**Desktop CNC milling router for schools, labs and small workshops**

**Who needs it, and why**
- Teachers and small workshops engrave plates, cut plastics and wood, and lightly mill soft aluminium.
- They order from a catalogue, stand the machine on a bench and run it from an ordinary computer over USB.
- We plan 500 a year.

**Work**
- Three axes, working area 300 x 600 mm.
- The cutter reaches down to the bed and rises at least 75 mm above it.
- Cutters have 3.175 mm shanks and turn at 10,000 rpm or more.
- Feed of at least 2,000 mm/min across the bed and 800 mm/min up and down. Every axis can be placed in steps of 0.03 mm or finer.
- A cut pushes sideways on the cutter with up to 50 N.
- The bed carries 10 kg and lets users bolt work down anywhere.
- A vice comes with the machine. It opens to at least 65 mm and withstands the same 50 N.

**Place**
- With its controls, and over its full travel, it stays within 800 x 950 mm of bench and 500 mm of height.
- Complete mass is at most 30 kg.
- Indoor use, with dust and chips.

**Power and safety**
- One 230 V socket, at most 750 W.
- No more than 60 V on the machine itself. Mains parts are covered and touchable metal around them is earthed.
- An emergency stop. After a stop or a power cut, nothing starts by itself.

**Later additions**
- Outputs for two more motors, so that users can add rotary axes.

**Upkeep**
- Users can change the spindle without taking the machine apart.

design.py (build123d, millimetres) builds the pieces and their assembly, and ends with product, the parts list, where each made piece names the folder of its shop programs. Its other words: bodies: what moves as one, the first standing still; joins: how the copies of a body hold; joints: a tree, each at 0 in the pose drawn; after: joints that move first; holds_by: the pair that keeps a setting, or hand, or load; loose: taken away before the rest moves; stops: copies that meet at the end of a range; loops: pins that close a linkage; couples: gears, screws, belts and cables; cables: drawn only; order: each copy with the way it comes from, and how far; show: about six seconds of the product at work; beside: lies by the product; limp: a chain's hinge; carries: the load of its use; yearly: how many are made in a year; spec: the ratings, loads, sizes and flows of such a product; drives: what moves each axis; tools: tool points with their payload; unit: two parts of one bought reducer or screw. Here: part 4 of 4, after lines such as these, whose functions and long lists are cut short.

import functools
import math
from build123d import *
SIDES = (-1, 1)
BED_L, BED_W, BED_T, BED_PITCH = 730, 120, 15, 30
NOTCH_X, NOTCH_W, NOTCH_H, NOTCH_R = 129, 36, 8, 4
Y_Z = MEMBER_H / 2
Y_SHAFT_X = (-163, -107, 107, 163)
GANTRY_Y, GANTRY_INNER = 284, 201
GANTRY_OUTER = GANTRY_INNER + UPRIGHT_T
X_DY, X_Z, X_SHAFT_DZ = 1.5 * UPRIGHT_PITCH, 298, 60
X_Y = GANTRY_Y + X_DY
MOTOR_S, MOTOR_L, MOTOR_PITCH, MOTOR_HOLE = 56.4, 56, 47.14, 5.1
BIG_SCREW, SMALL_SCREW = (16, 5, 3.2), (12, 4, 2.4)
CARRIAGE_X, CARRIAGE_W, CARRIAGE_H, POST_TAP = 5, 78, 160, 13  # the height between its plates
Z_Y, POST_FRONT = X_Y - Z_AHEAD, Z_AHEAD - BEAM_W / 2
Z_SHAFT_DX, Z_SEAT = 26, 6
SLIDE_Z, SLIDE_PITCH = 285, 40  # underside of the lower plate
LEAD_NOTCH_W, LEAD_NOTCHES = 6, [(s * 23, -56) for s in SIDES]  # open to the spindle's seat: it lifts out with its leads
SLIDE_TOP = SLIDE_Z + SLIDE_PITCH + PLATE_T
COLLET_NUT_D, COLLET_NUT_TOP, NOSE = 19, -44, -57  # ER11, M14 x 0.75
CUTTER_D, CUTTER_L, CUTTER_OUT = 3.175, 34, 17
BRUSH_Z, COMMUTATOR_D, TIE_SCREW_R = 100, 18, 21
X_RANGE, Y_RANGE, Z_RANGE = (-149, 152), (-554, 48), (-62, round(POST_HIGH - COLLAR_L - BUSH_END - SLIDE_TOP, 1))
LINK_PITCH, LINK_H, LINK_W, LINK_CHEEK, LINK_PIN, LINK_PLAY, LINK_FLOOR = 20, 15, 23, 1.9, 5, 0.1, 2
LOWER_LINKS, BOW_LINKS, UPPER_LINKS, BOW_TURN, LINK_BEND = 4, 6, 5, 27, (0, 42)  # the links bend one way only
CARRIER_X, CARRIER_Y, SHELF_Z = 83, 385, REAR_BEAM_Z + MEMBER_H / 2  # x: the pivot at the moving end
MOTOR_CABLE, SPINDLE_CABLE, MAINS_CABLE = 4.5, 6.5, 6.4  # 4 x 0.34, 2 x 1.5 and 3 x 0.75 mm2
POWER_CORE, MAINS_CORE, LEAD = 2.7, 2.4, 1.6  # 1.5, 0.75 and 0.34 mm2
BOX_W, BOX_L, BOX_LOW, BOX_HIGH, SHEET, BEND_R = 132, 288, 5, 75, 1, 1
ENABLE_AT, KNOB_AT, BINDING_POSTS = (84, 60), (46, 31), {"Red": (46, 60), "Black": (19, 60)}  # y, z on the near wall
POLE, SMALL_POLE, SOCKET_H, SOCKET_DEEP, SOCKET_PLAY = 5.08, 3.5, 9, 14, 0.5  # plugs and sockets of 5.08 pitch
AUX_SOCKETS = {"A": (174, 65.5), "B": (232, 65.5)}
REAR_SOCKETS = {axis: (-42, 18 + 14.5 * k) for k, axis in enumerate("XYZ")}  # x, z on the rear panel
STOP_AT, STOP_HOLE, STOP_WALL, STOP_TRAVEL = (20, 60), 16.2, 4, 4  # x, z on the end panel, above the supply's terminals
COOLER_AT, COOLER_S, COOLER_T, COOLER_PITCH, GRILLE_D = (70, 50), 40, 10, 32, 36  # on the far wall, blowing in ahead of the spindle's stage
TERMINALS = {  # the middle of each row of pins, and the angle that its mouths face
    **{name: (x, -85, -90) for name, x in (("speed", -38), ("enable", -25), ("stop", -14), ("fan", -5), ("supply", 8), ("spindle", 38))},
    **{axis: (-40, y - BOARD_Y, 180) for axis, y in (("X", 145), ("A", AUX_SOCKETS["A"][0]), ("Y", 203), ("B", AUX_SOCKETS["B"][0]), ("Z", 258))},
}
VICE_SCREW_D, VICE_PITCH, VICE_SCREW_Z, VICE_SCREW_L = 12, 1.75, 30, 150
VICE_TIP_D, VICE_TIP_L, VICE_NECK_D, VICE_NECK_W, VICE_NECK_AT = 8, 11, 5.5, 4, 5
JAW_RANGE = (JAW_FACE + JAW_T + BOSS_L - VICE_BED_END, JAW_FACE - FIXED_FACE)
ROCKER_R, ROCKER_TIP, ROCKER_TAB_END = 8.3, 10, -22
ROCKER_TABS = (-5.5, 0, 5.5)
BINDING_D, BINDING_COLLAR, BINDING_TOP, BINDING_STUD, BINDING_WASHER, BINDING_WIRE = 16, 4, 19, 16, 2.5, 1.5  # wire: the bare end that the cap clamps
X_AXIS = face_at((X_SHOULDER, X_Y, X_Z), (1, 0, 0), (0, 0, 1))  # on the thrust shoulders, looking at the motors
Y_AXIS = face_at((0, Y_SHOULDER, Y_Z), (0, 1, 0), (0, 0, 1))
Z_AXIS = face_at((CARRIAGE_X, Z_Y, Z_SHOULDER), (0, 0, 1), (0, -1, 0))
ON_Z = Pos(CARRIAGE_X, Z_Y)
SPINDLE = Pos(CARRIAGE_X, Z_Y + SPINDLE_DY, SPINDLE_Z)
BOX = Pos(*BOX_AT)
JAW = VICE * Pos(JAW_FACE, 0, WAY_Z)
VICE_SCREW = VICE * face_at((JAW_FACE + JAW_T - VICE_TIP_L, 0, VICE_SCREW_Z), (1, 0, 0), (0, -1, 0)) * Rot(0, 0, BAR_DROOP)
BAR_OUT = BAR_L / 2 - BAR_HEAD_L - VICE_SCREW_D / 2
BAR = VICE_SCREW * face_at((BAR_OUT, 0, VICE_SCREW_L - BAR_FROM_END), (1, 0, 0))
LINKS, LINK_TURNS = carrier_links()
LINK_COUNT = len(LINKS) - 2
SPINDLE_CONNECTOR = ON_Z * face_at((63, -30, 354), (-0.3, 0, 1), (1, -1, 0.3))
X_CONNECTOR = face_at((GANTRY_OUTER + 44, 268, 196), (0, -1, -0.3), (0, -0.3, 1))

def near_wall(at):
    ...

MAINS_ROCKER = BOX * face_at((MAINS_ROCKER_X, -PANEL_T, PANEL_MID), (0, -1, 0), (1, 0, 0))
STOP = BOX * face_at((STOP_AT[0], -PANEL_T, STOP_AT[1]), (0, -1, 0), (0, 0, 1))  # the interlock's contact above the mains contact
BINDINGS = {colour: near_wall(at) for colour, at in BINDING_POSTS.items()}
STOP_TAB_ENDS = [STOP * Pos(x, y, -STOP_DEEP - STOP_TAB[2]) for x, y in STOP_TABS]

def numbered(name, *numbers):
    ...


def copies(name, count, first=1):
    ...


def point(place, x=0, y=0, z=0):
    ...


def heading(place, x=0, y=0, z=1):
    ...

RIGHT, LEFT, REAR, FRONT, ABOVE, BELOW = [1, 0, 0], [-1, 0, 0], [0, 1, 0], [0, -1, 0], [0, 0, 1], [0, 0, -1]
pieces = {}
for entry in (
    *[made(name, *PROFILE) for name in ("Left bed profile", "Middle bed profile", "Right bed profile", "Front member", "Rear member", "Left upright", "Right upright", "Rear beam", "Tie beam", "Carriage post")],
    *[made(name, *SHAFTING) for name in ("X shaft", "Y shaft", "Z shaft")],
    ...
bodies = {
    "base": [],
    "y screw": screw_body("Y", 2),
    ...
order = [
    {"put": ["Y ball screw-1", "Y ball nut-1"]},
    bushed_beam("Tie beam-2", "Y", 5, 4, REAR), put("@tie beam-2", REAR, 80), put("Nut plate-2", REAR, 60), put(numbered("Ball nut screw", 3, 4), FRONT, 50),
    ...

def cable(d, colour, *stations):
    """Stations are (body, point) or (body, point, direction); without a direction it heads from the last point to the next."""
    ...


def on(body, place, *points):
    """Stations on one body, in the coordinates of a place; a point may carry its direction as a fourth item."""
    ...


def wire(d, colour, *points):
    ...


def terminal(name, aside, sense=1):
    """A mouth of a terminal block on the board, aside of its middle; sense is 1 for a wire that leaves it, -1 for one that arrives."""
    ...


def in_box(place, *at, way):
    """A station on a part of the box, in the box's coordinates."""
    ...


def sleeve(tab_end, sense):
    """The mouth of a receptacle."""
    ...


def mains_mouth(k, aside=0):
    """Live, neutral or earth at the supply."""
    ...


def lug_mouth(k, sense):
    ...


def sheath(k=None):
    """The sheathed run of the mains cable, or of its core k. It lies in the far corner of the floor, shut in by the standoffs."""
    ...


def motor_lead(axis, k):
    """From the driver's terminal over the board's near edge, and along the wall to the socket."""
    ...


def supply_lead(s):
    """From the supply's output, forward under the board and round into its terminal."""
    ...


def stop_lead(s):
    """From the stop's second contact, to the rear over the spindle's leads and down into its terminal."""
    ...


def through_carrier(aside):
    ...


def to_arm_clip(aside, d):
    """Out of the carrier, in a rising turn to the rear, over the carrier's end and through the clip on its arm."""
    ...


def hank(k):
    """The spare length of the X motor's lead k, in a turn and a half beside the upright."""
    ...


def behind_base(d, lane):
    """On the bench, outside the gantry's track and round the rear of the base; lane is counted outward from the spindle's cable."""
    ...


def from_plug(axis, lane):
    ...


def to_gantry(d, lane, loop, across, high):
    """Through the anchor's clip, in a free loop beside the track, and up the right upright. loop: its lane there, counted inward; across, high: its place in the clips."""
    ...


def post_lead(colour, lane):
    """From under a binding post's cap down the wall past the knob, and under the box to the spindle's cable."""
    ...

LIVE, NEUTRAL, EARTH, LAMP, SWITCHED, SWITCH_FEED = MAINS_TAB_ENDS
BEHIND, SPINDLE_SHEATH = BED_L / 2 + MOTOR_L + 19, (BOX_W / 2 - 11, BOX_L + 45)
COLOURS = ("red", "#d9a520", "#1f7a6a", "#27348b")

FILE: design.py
# Rails: 230 V, 3.5 A: inlet with fuse T5A, the stop's first contact, lit switch, supply. Mains keeps to the far side and the floor, its long run is sheathed,
#        and its tabs and screws are covered. Earth goes to the tray's own stud and on to the supply; toothed washers carry it through the lid's paint.
#        48 V, 15.7 A from the supply to the board, where 0 V is earthed: the spindle takes 10.5 A at its rating, the steppers' rail 2.5 A. The machine itself has nothing higher.
#        36 V, 5 A from a step-down: X, Y and Z take 110 W of its 180 W at their ratings. 12 V, 0.5 A from another for fan, relays, gate driver and controller; the controller gives 5 V.
# X, Y and Z motors, 2.8 A peak: a DRV8461 each on 36 V; four leads to a socket in the rear panel, then a four-core cable, Z's through the carrier.
# Sockets A and B: two more such drivers, for the motors of rotary axes. With either in use, all five run at 60 % current.
# Spindle: relay K2 in its plus, a MOSFET and a shunt in its minus, two freewheel diodes. A comparator holds it to 10.5 A, its rating, and the controller stops it after 2 s there.
#        Binding posts, then 2 x 1.5 mm2 through the carrier to the white connector. The speed pot is an input of the controller.
# Interlock: 12 V passes the stop's second contact to the spindle switch. Off, this pulls in relay K1, which then holds itself; on, it feeds K2 and the gate driver from K1's contact.
#        While K1 is out it keeps the controller in reset. So a stop or a power cut drops the job, and nothing runs again until the switch has been off and a job is started.
box_cables = [
    wire(MAINS_CORE, "brown", sleeve(LIVE, 1), (34, 239, 38.5, LEFT), (24, 238, 28, BELOW), (42, 238, 17, RIGHT), (53, 237, 14.5, [1, -0.2, -0.4]), *sheath(0),
         (60, 36, 22), (56.5, 34, 44, [-0.2, 0, 1]), (42, 38, 56, LEFT), sleeve(STOP_TAB_ENDS[0], -1)),
    wire(MAINS_CORE, "brown", sleeve(STOP_TAB_ENDS[1], 1), (4, 36, 54, [-1, 0, -0.2]), (-14, 27, 50, [-1, -1, -0.5]), sleeve(SWITCH_FEED, -1)),
    wire(MAINS_CORE, "blue", sleeve(NEUTRAL, 1), (52, 239, 21, [1, -0.2, -0.4]), *sheath(2), (62, 20, 10, FRONT), (48, 5, 16, LEFT), (32, 5, 17, LEFT), mains_mouth(1, 1.3)),
    wire(MAINS_CORE, "yellow-green", sleeve(EARTH, 1), (54.5, 240, 29, [1, 0, -0.2]), (62, 248, 25, [0, 1, -0.5]), (62.5, 258, 16, [0, 0.9, -0.7]), lug_mouth(0, -1)),
    wire(MAINS_CORE, "yellow-green", lug_mouth(1, 1), (57, 243, 8.7), *sheath(1), (58.5, 24, 13, [0, -1, 0.3]), (47, 8.5, 19, LEFT), (37.5, 8.5, 19, LEFT), mains_mouth(2)),
    wire(MAINS_CABLE, "grey", *sheath()),
    wire(MAINS_CORE, "brown", sleeve(SWITCHED, 1), (-12.5, 23.5, 40, RIGHT), (-4, 15, 38, [0, -1, -0.4]), (2, 7, 28, [0.6, 0, -0.8]), mains_mouth(0)),
    wire(MAINS_CORE, "blue", sleeve(LAMP, 1), (-13, 23.5, 31, [1, 0, -0.5]), (-6, 15, 23, [0, -1, -0.6]), (6, 4, 15, RIGHT), mains_mouth(1, -1.3)),
    *[wire(POWER_CORE, colour, *supply_lead(s)) for colour, s in zip(("red", "black"), SIDES)],
    *[wire(POWER_CORE, colour.lower(), terminal("spindle", s * POLE / 2), (TERMINALS["spindle"][0] + s * POLE / 2, 76, 62, FRONT), (8, 48 - 4 * s, 62, LEFT), (-30, BINDING_POSTS[colour][0], 60, LEFT), in_box(BINDINGS[colour], 0, 0, -BINDING_STUD, way=ABOVE))
      for colour, s in zip(BINDING_POSTS, SIDES)],
    *[motor_lead(axis, k) for axis in REAR_SOCKETS for k in range(4)],
    *[wire(LEAD, colour, terminal(axis, (k - 1.5) * POLE), (SOCKET_DEEP - BOX_W / 2, y - (k - 1.5) * POLE, z - 2, LEFT)) for axis, (y, z) in AUX_SOCKETS.items() for k, colour in enumerate(COLOURS)],
    *[wire(LEAD, "white", *stop_lead(s)) for s in SIDES],
    *[wire(LEAD, "white", terminal("enable", k * SMALL_POLE), in_box(near_wall(ENABLE_AT), 0, -y, ROCKER_TAB_END, way=ABOVE)) for k, y in enumerate(ROCKER_TABS, -1)],
    *[wire(LEAD, "grey", terminal("speed", k * SMALL_POLE), (-48, 96.5 - 0.6 * k, 59 - 2.5 * k, [-1, 0, -0.5]), (-57 + 2 * k, 95, 46, BELOW), (-54 + 1.8 * k, 59, 14.5 - 2 * k, FRONT),
           (4.75 - BOX_W / 2, KNOB_AT[0] - 5 * k, KNOB_AT[1] - 16.5, LEFT)) for k in (-1, 0, 1)],
    *[wire(LEAD, colour, terminal("fan", s * SMALL_POLE / 2), (16, 80 + s, 56, RIGHT), (42, 86 + s, 56, RIGHT), (BOX_W / 2 - SHEET - COOLER_T, COOLER_AT[0] + 18.5, COOLER_AT[1] + 8 + s, RIGHT)) for colour, s in zip(("red", "black"), SIDES)],
    *[post_lead(colour, -s * POWER_CORE / 2) for colour, s in zip(BINDING_POSTS, SIDES)],
]

Y_LEADS, X_LEADS = BED_L / 2 + MOTOR_L - 8, GANTRY_OUTER + MOTOR_L - 8  # where the leads leave the motors
machine_cables = [
    cable(MOTOR_CABLE, "black", *from_plug("Y", 10), *on("base", Pos(), (60, BEHIND + 10, 2.4, RIGHT), (105, BEHIND, 15, [1, -0.7, 0.4]), (NOTCH_X - 2, Y_LEADS, 40, ABOVE))),
    *[cable(LEAD, colour, *on("base", Pos(), (NOTCH_X - 2, Y_LEADS, 40, ABOVE), (113, Y_LEADS + 2 * k - 3, 58 + 2 * k, LEFT), (90, Y_LEADS + k - 1.5, 40), (MOTOR_S / 2, Y_LEADS + 2 * k - 3, Y_Z, LEFT))) for k, colour in enumerate(COLOURS)],
    cable(MOTOR_CABLE, "black", *from_plug("X", 5.5), *to_gantry(MOTOR_CABLE, 5.5, 10, -2.25, 2.65), *on("gantry", Pos(), (GANTRY_OUTER + 22, 330, 188)), *on("gantry", X_CONNECTOR, (0, 0, -9, ABOVE))),
    *[cable(LEAD, colour, *on("gantry", X_CONNECTOR, ((k - 1.5) * POLE, 0, 12, ABOVE)), *hank(k),
            *on("gantry", Pos(X_LEADS - 2 * k, X_Y + MOTOR_S / 2, X_Z), (-14, 12, -60), (0, 12, -12, ABOVE), (0, 0, 0, FRONT))) for k, colour in enumerate(COLOURS)],
    *[cable(d, "black", *start, *to_gantry(d, *seat), *on("gantry", Pos(), (GANTRY_OUTER + 8 - aside, 378 + aside, 230), (GANTRY_INNER + 3, CARRIER_Y + aside, 266, LEFT)), *through_carrier(aside), *to_arm_clip(aside, d), *on("carriage", Pos(), *rest))
      for d, start, seat, aside, rest in (
          (MOTOR_CABLE, from_plug("Z", 14.5), (14.5, 5.5, 2.25, 2.65), -3.5, [(48, 334, 411), (24, 333, 428, [-1, -0.2, 0.55]), (CARRIAGE_X, Z_Y + MOTOR_S / 2, 438, FRONT)]),
          (SPINDLE_CABLE, on("base", BOX, (*SPINDLE_SHEATH, SPINDLE_CABLE / 2 + 0.1, REAR)) + behind_base(SPINDLE_CABLE, 0), (0, 0, 0, -2.5), 2.5, [(48, 314, 402), (38, 282, 400, FRONT)]))],
    *[cable(POWER_CORE, colour, *on("carriage", Pos(), (38, 282, 400, FRONT), (45, 254, 398 + s)), *on("carriage", SPINDLE_CONNECTOR, (s * POLE / 2, 0, 12, BELOW))) for colour, s in (("red", -1), ("#3a3a3a", 1))],
    # The spindle's leads hang in a loop beside the slide, which pays out the Z stroke
    *[cable(POWER_CORE, colour, *on("carriage", SPINDLE_CONNECTOR, (s * POLE / 2, 0, -9, BELOW)),
            *on("slide", ON_Z * Pos(0, -37 - 3 * s), (66, 0, 312, BELOW), (57, 0, 303, LEFT), (48, 0, 312, ABOVE), (48, 0, 342, ABOVE)),
            *on("slide", ON_Z, *over, (x, y, SLIDE_TOP + 4, BELOW), (x, y, SLIDE_Z + SLIDE_PITCH - 2, BELOW)), *on("slide", SPINDLE, (s * 18, 18.8, BRUSH_Z, [-s, -1, -0.6])))
      for colour, s, (x, y), over in zip(("red", "black"), SIDES, LEAD_NOTCHES, ([(36, -36, 354, LEFT), (-12, -46, 356, [-1, -0.5, 0])], [(35, -48, 354, [-1, -0.65, 0])]))],
]


def rolled_carrier(x):
    """The links' hinges with the carriage at x: the lower run stays on its shelf and the bow rolls along it."""
    span, start, lean = LINKS[-1].position - LINKS[1].position, LOWER_LINKS, 0
    for step in range(100):
        headings = [min(180, max(lean, 180 - BOW_TURN * (k - start + 0.5))) for k in range(LINK_COUNT)]
        reach, rise = (LINK_PITCH * sum(part(math.radians(angle)) for angle in headings) for part in (math.cos, math.sin))
        start += (reach - span.X - x) / (2 * LINK_PITCH)
        lean += math.degrees((span.Z - rise) / (LINK_COUNT * LINK_PITCH / 2))
    turns = [a - b - drawn for a, b, drawn in zip([180] + headings, headings, LINK_TURNS)]
    return {f"link {k}": round(turn, 1) for k, turn in enumerate(turns, 1) if abs(k - (LINK_COUNT + 1) / 2) > 1}


CUT_X, CUT_Y, CUT_Z = -63, -220, -32.8
job = [({"y": -330, "x": 60, "z": 20}, 1.3), ({"y": CUT_Y - 20, "x": CUT_X + 15}, 0.8), ({"z": CUT_Z}, 0.6),
       *[({"x": CUT_X + 15 * a, "y": CUT_Y + 20 * b}, 0.4) for a, b in ((-1, -1), (-1, 1), (1, 1), (1, -1))], ({"z": 15}, 0.5), ({"x": 0, "y": 0, "z": 0}, 1.2)]

product = {
    "name": "Desktop CNC router three axes",
    "yearly": 500,
    "pieces": pieces,
    "bodies": bodies,
    "joins": [
        *[["Spindle shell-1", plate, "clamp"] for plate in ("Upper clamp plate-1", "Lower clamp plate-1")],
        ["Cutter-1", "Collet-1", "clamp"],
        *[[f"Coupling-{k}", shaft, "clamp"] for k, axis in enumerate("XYZ", 1) for shaft in (f"{axis} ball screw-1", f"Stepper rotor-{k}")],
        *[[inner, f"{axis} ball screw-1", "press"] for axis, inner in zip("XYZ", [*numbered("Thrust bearing inner ring", 1, 3), "Z bearing inner ring-1"])],
        *[[nut, "Box tray-1", "press"] for nut in copies("Lid clinch nut", 4) + copies("Panel clinch nut", 2)],
        ["Rear panel-1", "Box tray-1", "weld"],  # spot welds: three in each side flange, four in the lower one
        *[[foot, "Box tray-1", "glue"] for foot in copies("Box foot", 4)],
        *[[part, "Box tray-1", "snap"] for part in ["Spindle switch body-1", *numbered("Motor socket", 4, 5)]],
        *[[part, "Rear panel-1", "snap"] for part in ["Mains inlet-1", *copies("Motor socket", 3)]],
        ["Stop contact block-1", "Stop button body-1", "snap"],
        ["Mains switch body-1", "End panel-1", "snap"],
        *[[f"{axis} bush circlip-{n + 1}", f"{axis} bush-{n % count + 1}", "snap"] for axis, count, clips in (("X", 4, 8), ("Y", 8, 16), ("Z", 4, 4)) for n in range(clips)],
        ["Speed knob-1", "Speed pot shaft-1", "press"],
        ["Jaw pin-1", "Vice jaw-1", "press"],
        *[[f"Motor plug-{n}", f"Motor socket-{n}", "press"] for n in (1, 2, 3)],
        *[[f"Mains receptacle-{n}", part, "press"] for n, part in enumerate(["Mains inlet-1"] * 3 + ["Mains switch body-1"] * 3, 1)],
        *[[part, "Stop contact block-1", "press"] for part in copies("Stop receptacle", 4)],
        # Set screws are put in with threadlocker
        *[[f"Collar set screw-{n}", f"Stop collar-{n}", "glue"] for n in (1, 2)],
        *[[f"Bush set screw-{n + 1}", f"{('Lower', 'Upper')[n // 2]} clamp plate-1", "glue"] for n in range(4)],
    ],
    "joints": [
        {"name": "y", "type": "slide", "on": "base", "moves": "gantry", "at": [Y_SHAFT_X[0], GANTRY_Y, Y_Z], "axis": REAR, "range": Y_RANGE},
        {"name": "x", "type": "slide", "on": "gantry", "moves": "carriage", "at": [CARRIAGE_X, X_Y, X_Z + X_SHAFT_DZ], "axis": RIGHT, "range": X_RANGE},
        {"name": "z", "type": "slide", "on": "carriage", "moves": "slide", "at": [CARRIAGE_X - Z_SHAFT_DX, Z_Y, SLIDE_Z], "axis": ABOVE, "range": Z_RANGE},
        {"name": "spindle", "type": "hinge", "on": "slide", "moves": "armature", "at": point(SPINDLE), "axis": BELOW},
        {"name": "y screw", "type": "hinge", "on": "base", "moves": "y screw", "at": point(Y_AXIS), "axis": REAR},
        {"name": "x screw", "type": "hinge", "on": "gantry", "moves": "x screw", "at": point(X_AXIS), "axis": RIGHT},
        {"name": "z screw", "type": "hinge", "on": "carriage", "moves": "z screw", "at": point(Z_AXIS), "axis": ABOVE},
        *[{"name": f"link {k}", "type": "hinge", "on": f"link {k - 1}" if k > 1 else "gantry", "moves": f"link {k}", "at": point(LINKS[k]), "axis": REAR, "range": [round(end - LINK_TURNS[k - 1], 1) for end in LINK_BEND], "limp": True}
          for k in range(1, LINK_COUNT + 1)],
        *[{"name": f"{name.lower()} switch", "type": "hinge", "on": "base", "moves": f"{name.lower()} rocker", "at": point(at), "axis": heading(at, -1, 0, 0), "range": [0, 2 * ROCKER_TIP], "holds_by": [f"{name} switch body-1", f"{name} switch rocker-1"]}
          for name, at in (("Mains", MAINS_ROCKER), ("Spindle", near_wall(ENABLE_AT)))],
        {"name": "stop", "type": "slide", "on": "base", "moves": "stop head", "at": point(STOP), "axis": REAR, "range": [0, STOP_TRAVEL], "holds_by": ["Stop button body-1", "Stop button head-1"]},
        {"name": "speed", "type": "hinge", "on": "base", "moves": "speed knob", "at": point(near_wall(KNOB_AT)), "axis": RIGHT, "range": [-150, 150], "holds_by": ["Speed pot body-1", "Speed pot shaft-1"]},
        {"name": "work", "type": "slide", "on": "base", "moves": "work", "at": point(JAW), "axis": ABOVE, "range": [0, 30], "loose": True},  # the jaws grip it until the vice is slackened
        {"name": "vice", "type": "screw", "on": "base", "moves": "vice screw", "at": point(VICE_SCREW), "axis": LEFT, "pitch": VICE_PITCH, "range": [round(360 * mm / VICE_PITCH) for mm in JAW_RANGE], "after": {"tommy bar": -BAR_OUT}},
        {"name": "vice jaw", "type": "slide", "on": "base", "moves": "vice jaw", "at": point(JAW), "axis": LEFT, "range": JAW_RANGE},
        {"name": "tommy bar", "type": "slide", "on": "vice screw", "moves": "tommy bar", "at": point(BAR), "axis": heading(BAR), "range": [-2 * BAR_OUT, 0], "holds_by": "hand"},
    ],
    "stops": [{"joint": "z", "at": Z_RANGE[1], "between": ["Z bush-3", "Stop collar-1"]}],
    "loops": [{"between": [f"link {LINK_COUNT}", "carriage"], "at": point(LINKS[-1]), "axis": REAR}, {"between": ["vice jaw", "vice screw"], "at": point(VICE_SCREW, z=VICE_NECK_AT), "axis": LEFT}],
    "couples": [{"follows": f"{axis.lower()} screw", "drive": axis.lower(), "ratio": -360 / size[1], "between": [f"{axis} ball screw-1", f"{axis} ball nut-1"], "unit": True} for axis, size in zip("XYZ", (BIG_SCREW, BIG_SCREW, SMALL_SCREW))],
    # Thrust = torque x 2 pi x 0.9 / lead: 0.6 N m running, 0.85 N m holding in microsteps of 2.8 A peak.
    # Without power the slide's 18 N ask 0.01 N m of the Z motor, whose detent torque is about 0.04
    "drives": [
        {"joint": "x", "by": ["Stepper case-1", "Stepper rotor-1"], "rated": 670, "peak": 960, "speed": 42},
        {"joint": "y", "by": ["Stepper case-2", "Stepper rotor-2"], "rated": 670, "peak": 960, "speed": 42},
        {"joint": "z", "by": ["Stepper case-3", "Stepper rotor-3"], "rated": 840, "peak": 1200, "speed": 17},
        {"joint": "spindle", "by": ["Spindle shell-1", "Spindle armature-1"], "rated": 0.32, "peak": 0.32, "speed": 72000},
    ],
    "tools": [{"on": "Cutter-1", "at": point(SPINDLE, z=NOSE - CUTTER_OUT), "payload_kg": 5}],
    "carries": [{"on": ["Middle bed profile-1"], "newtons": 100}],
    "beside": ["Box tray-1"],
    "order": order,
    "cables": box_cables + machine_cables,
    "show": [{"move": {**move, **(rolled_carrier(move["x"]) if "x" in move else {}), "spindle": 1000 * k}, "seconds": seconds} for k, (move, seconds) in enumerate(job, 1)],
    "spec": {
        "grams": 25400,
        "volts": 230,
        "watts": 750,
        "loads": [{"on": "Cutter-1", "newtons": 50, "way": REAR, "at": point(SPINDLE, z=NOSE - CUTTER_OUT)}, {"on": "Vice body-1", "newtons": 50, "way": FRONT}],
    },
}
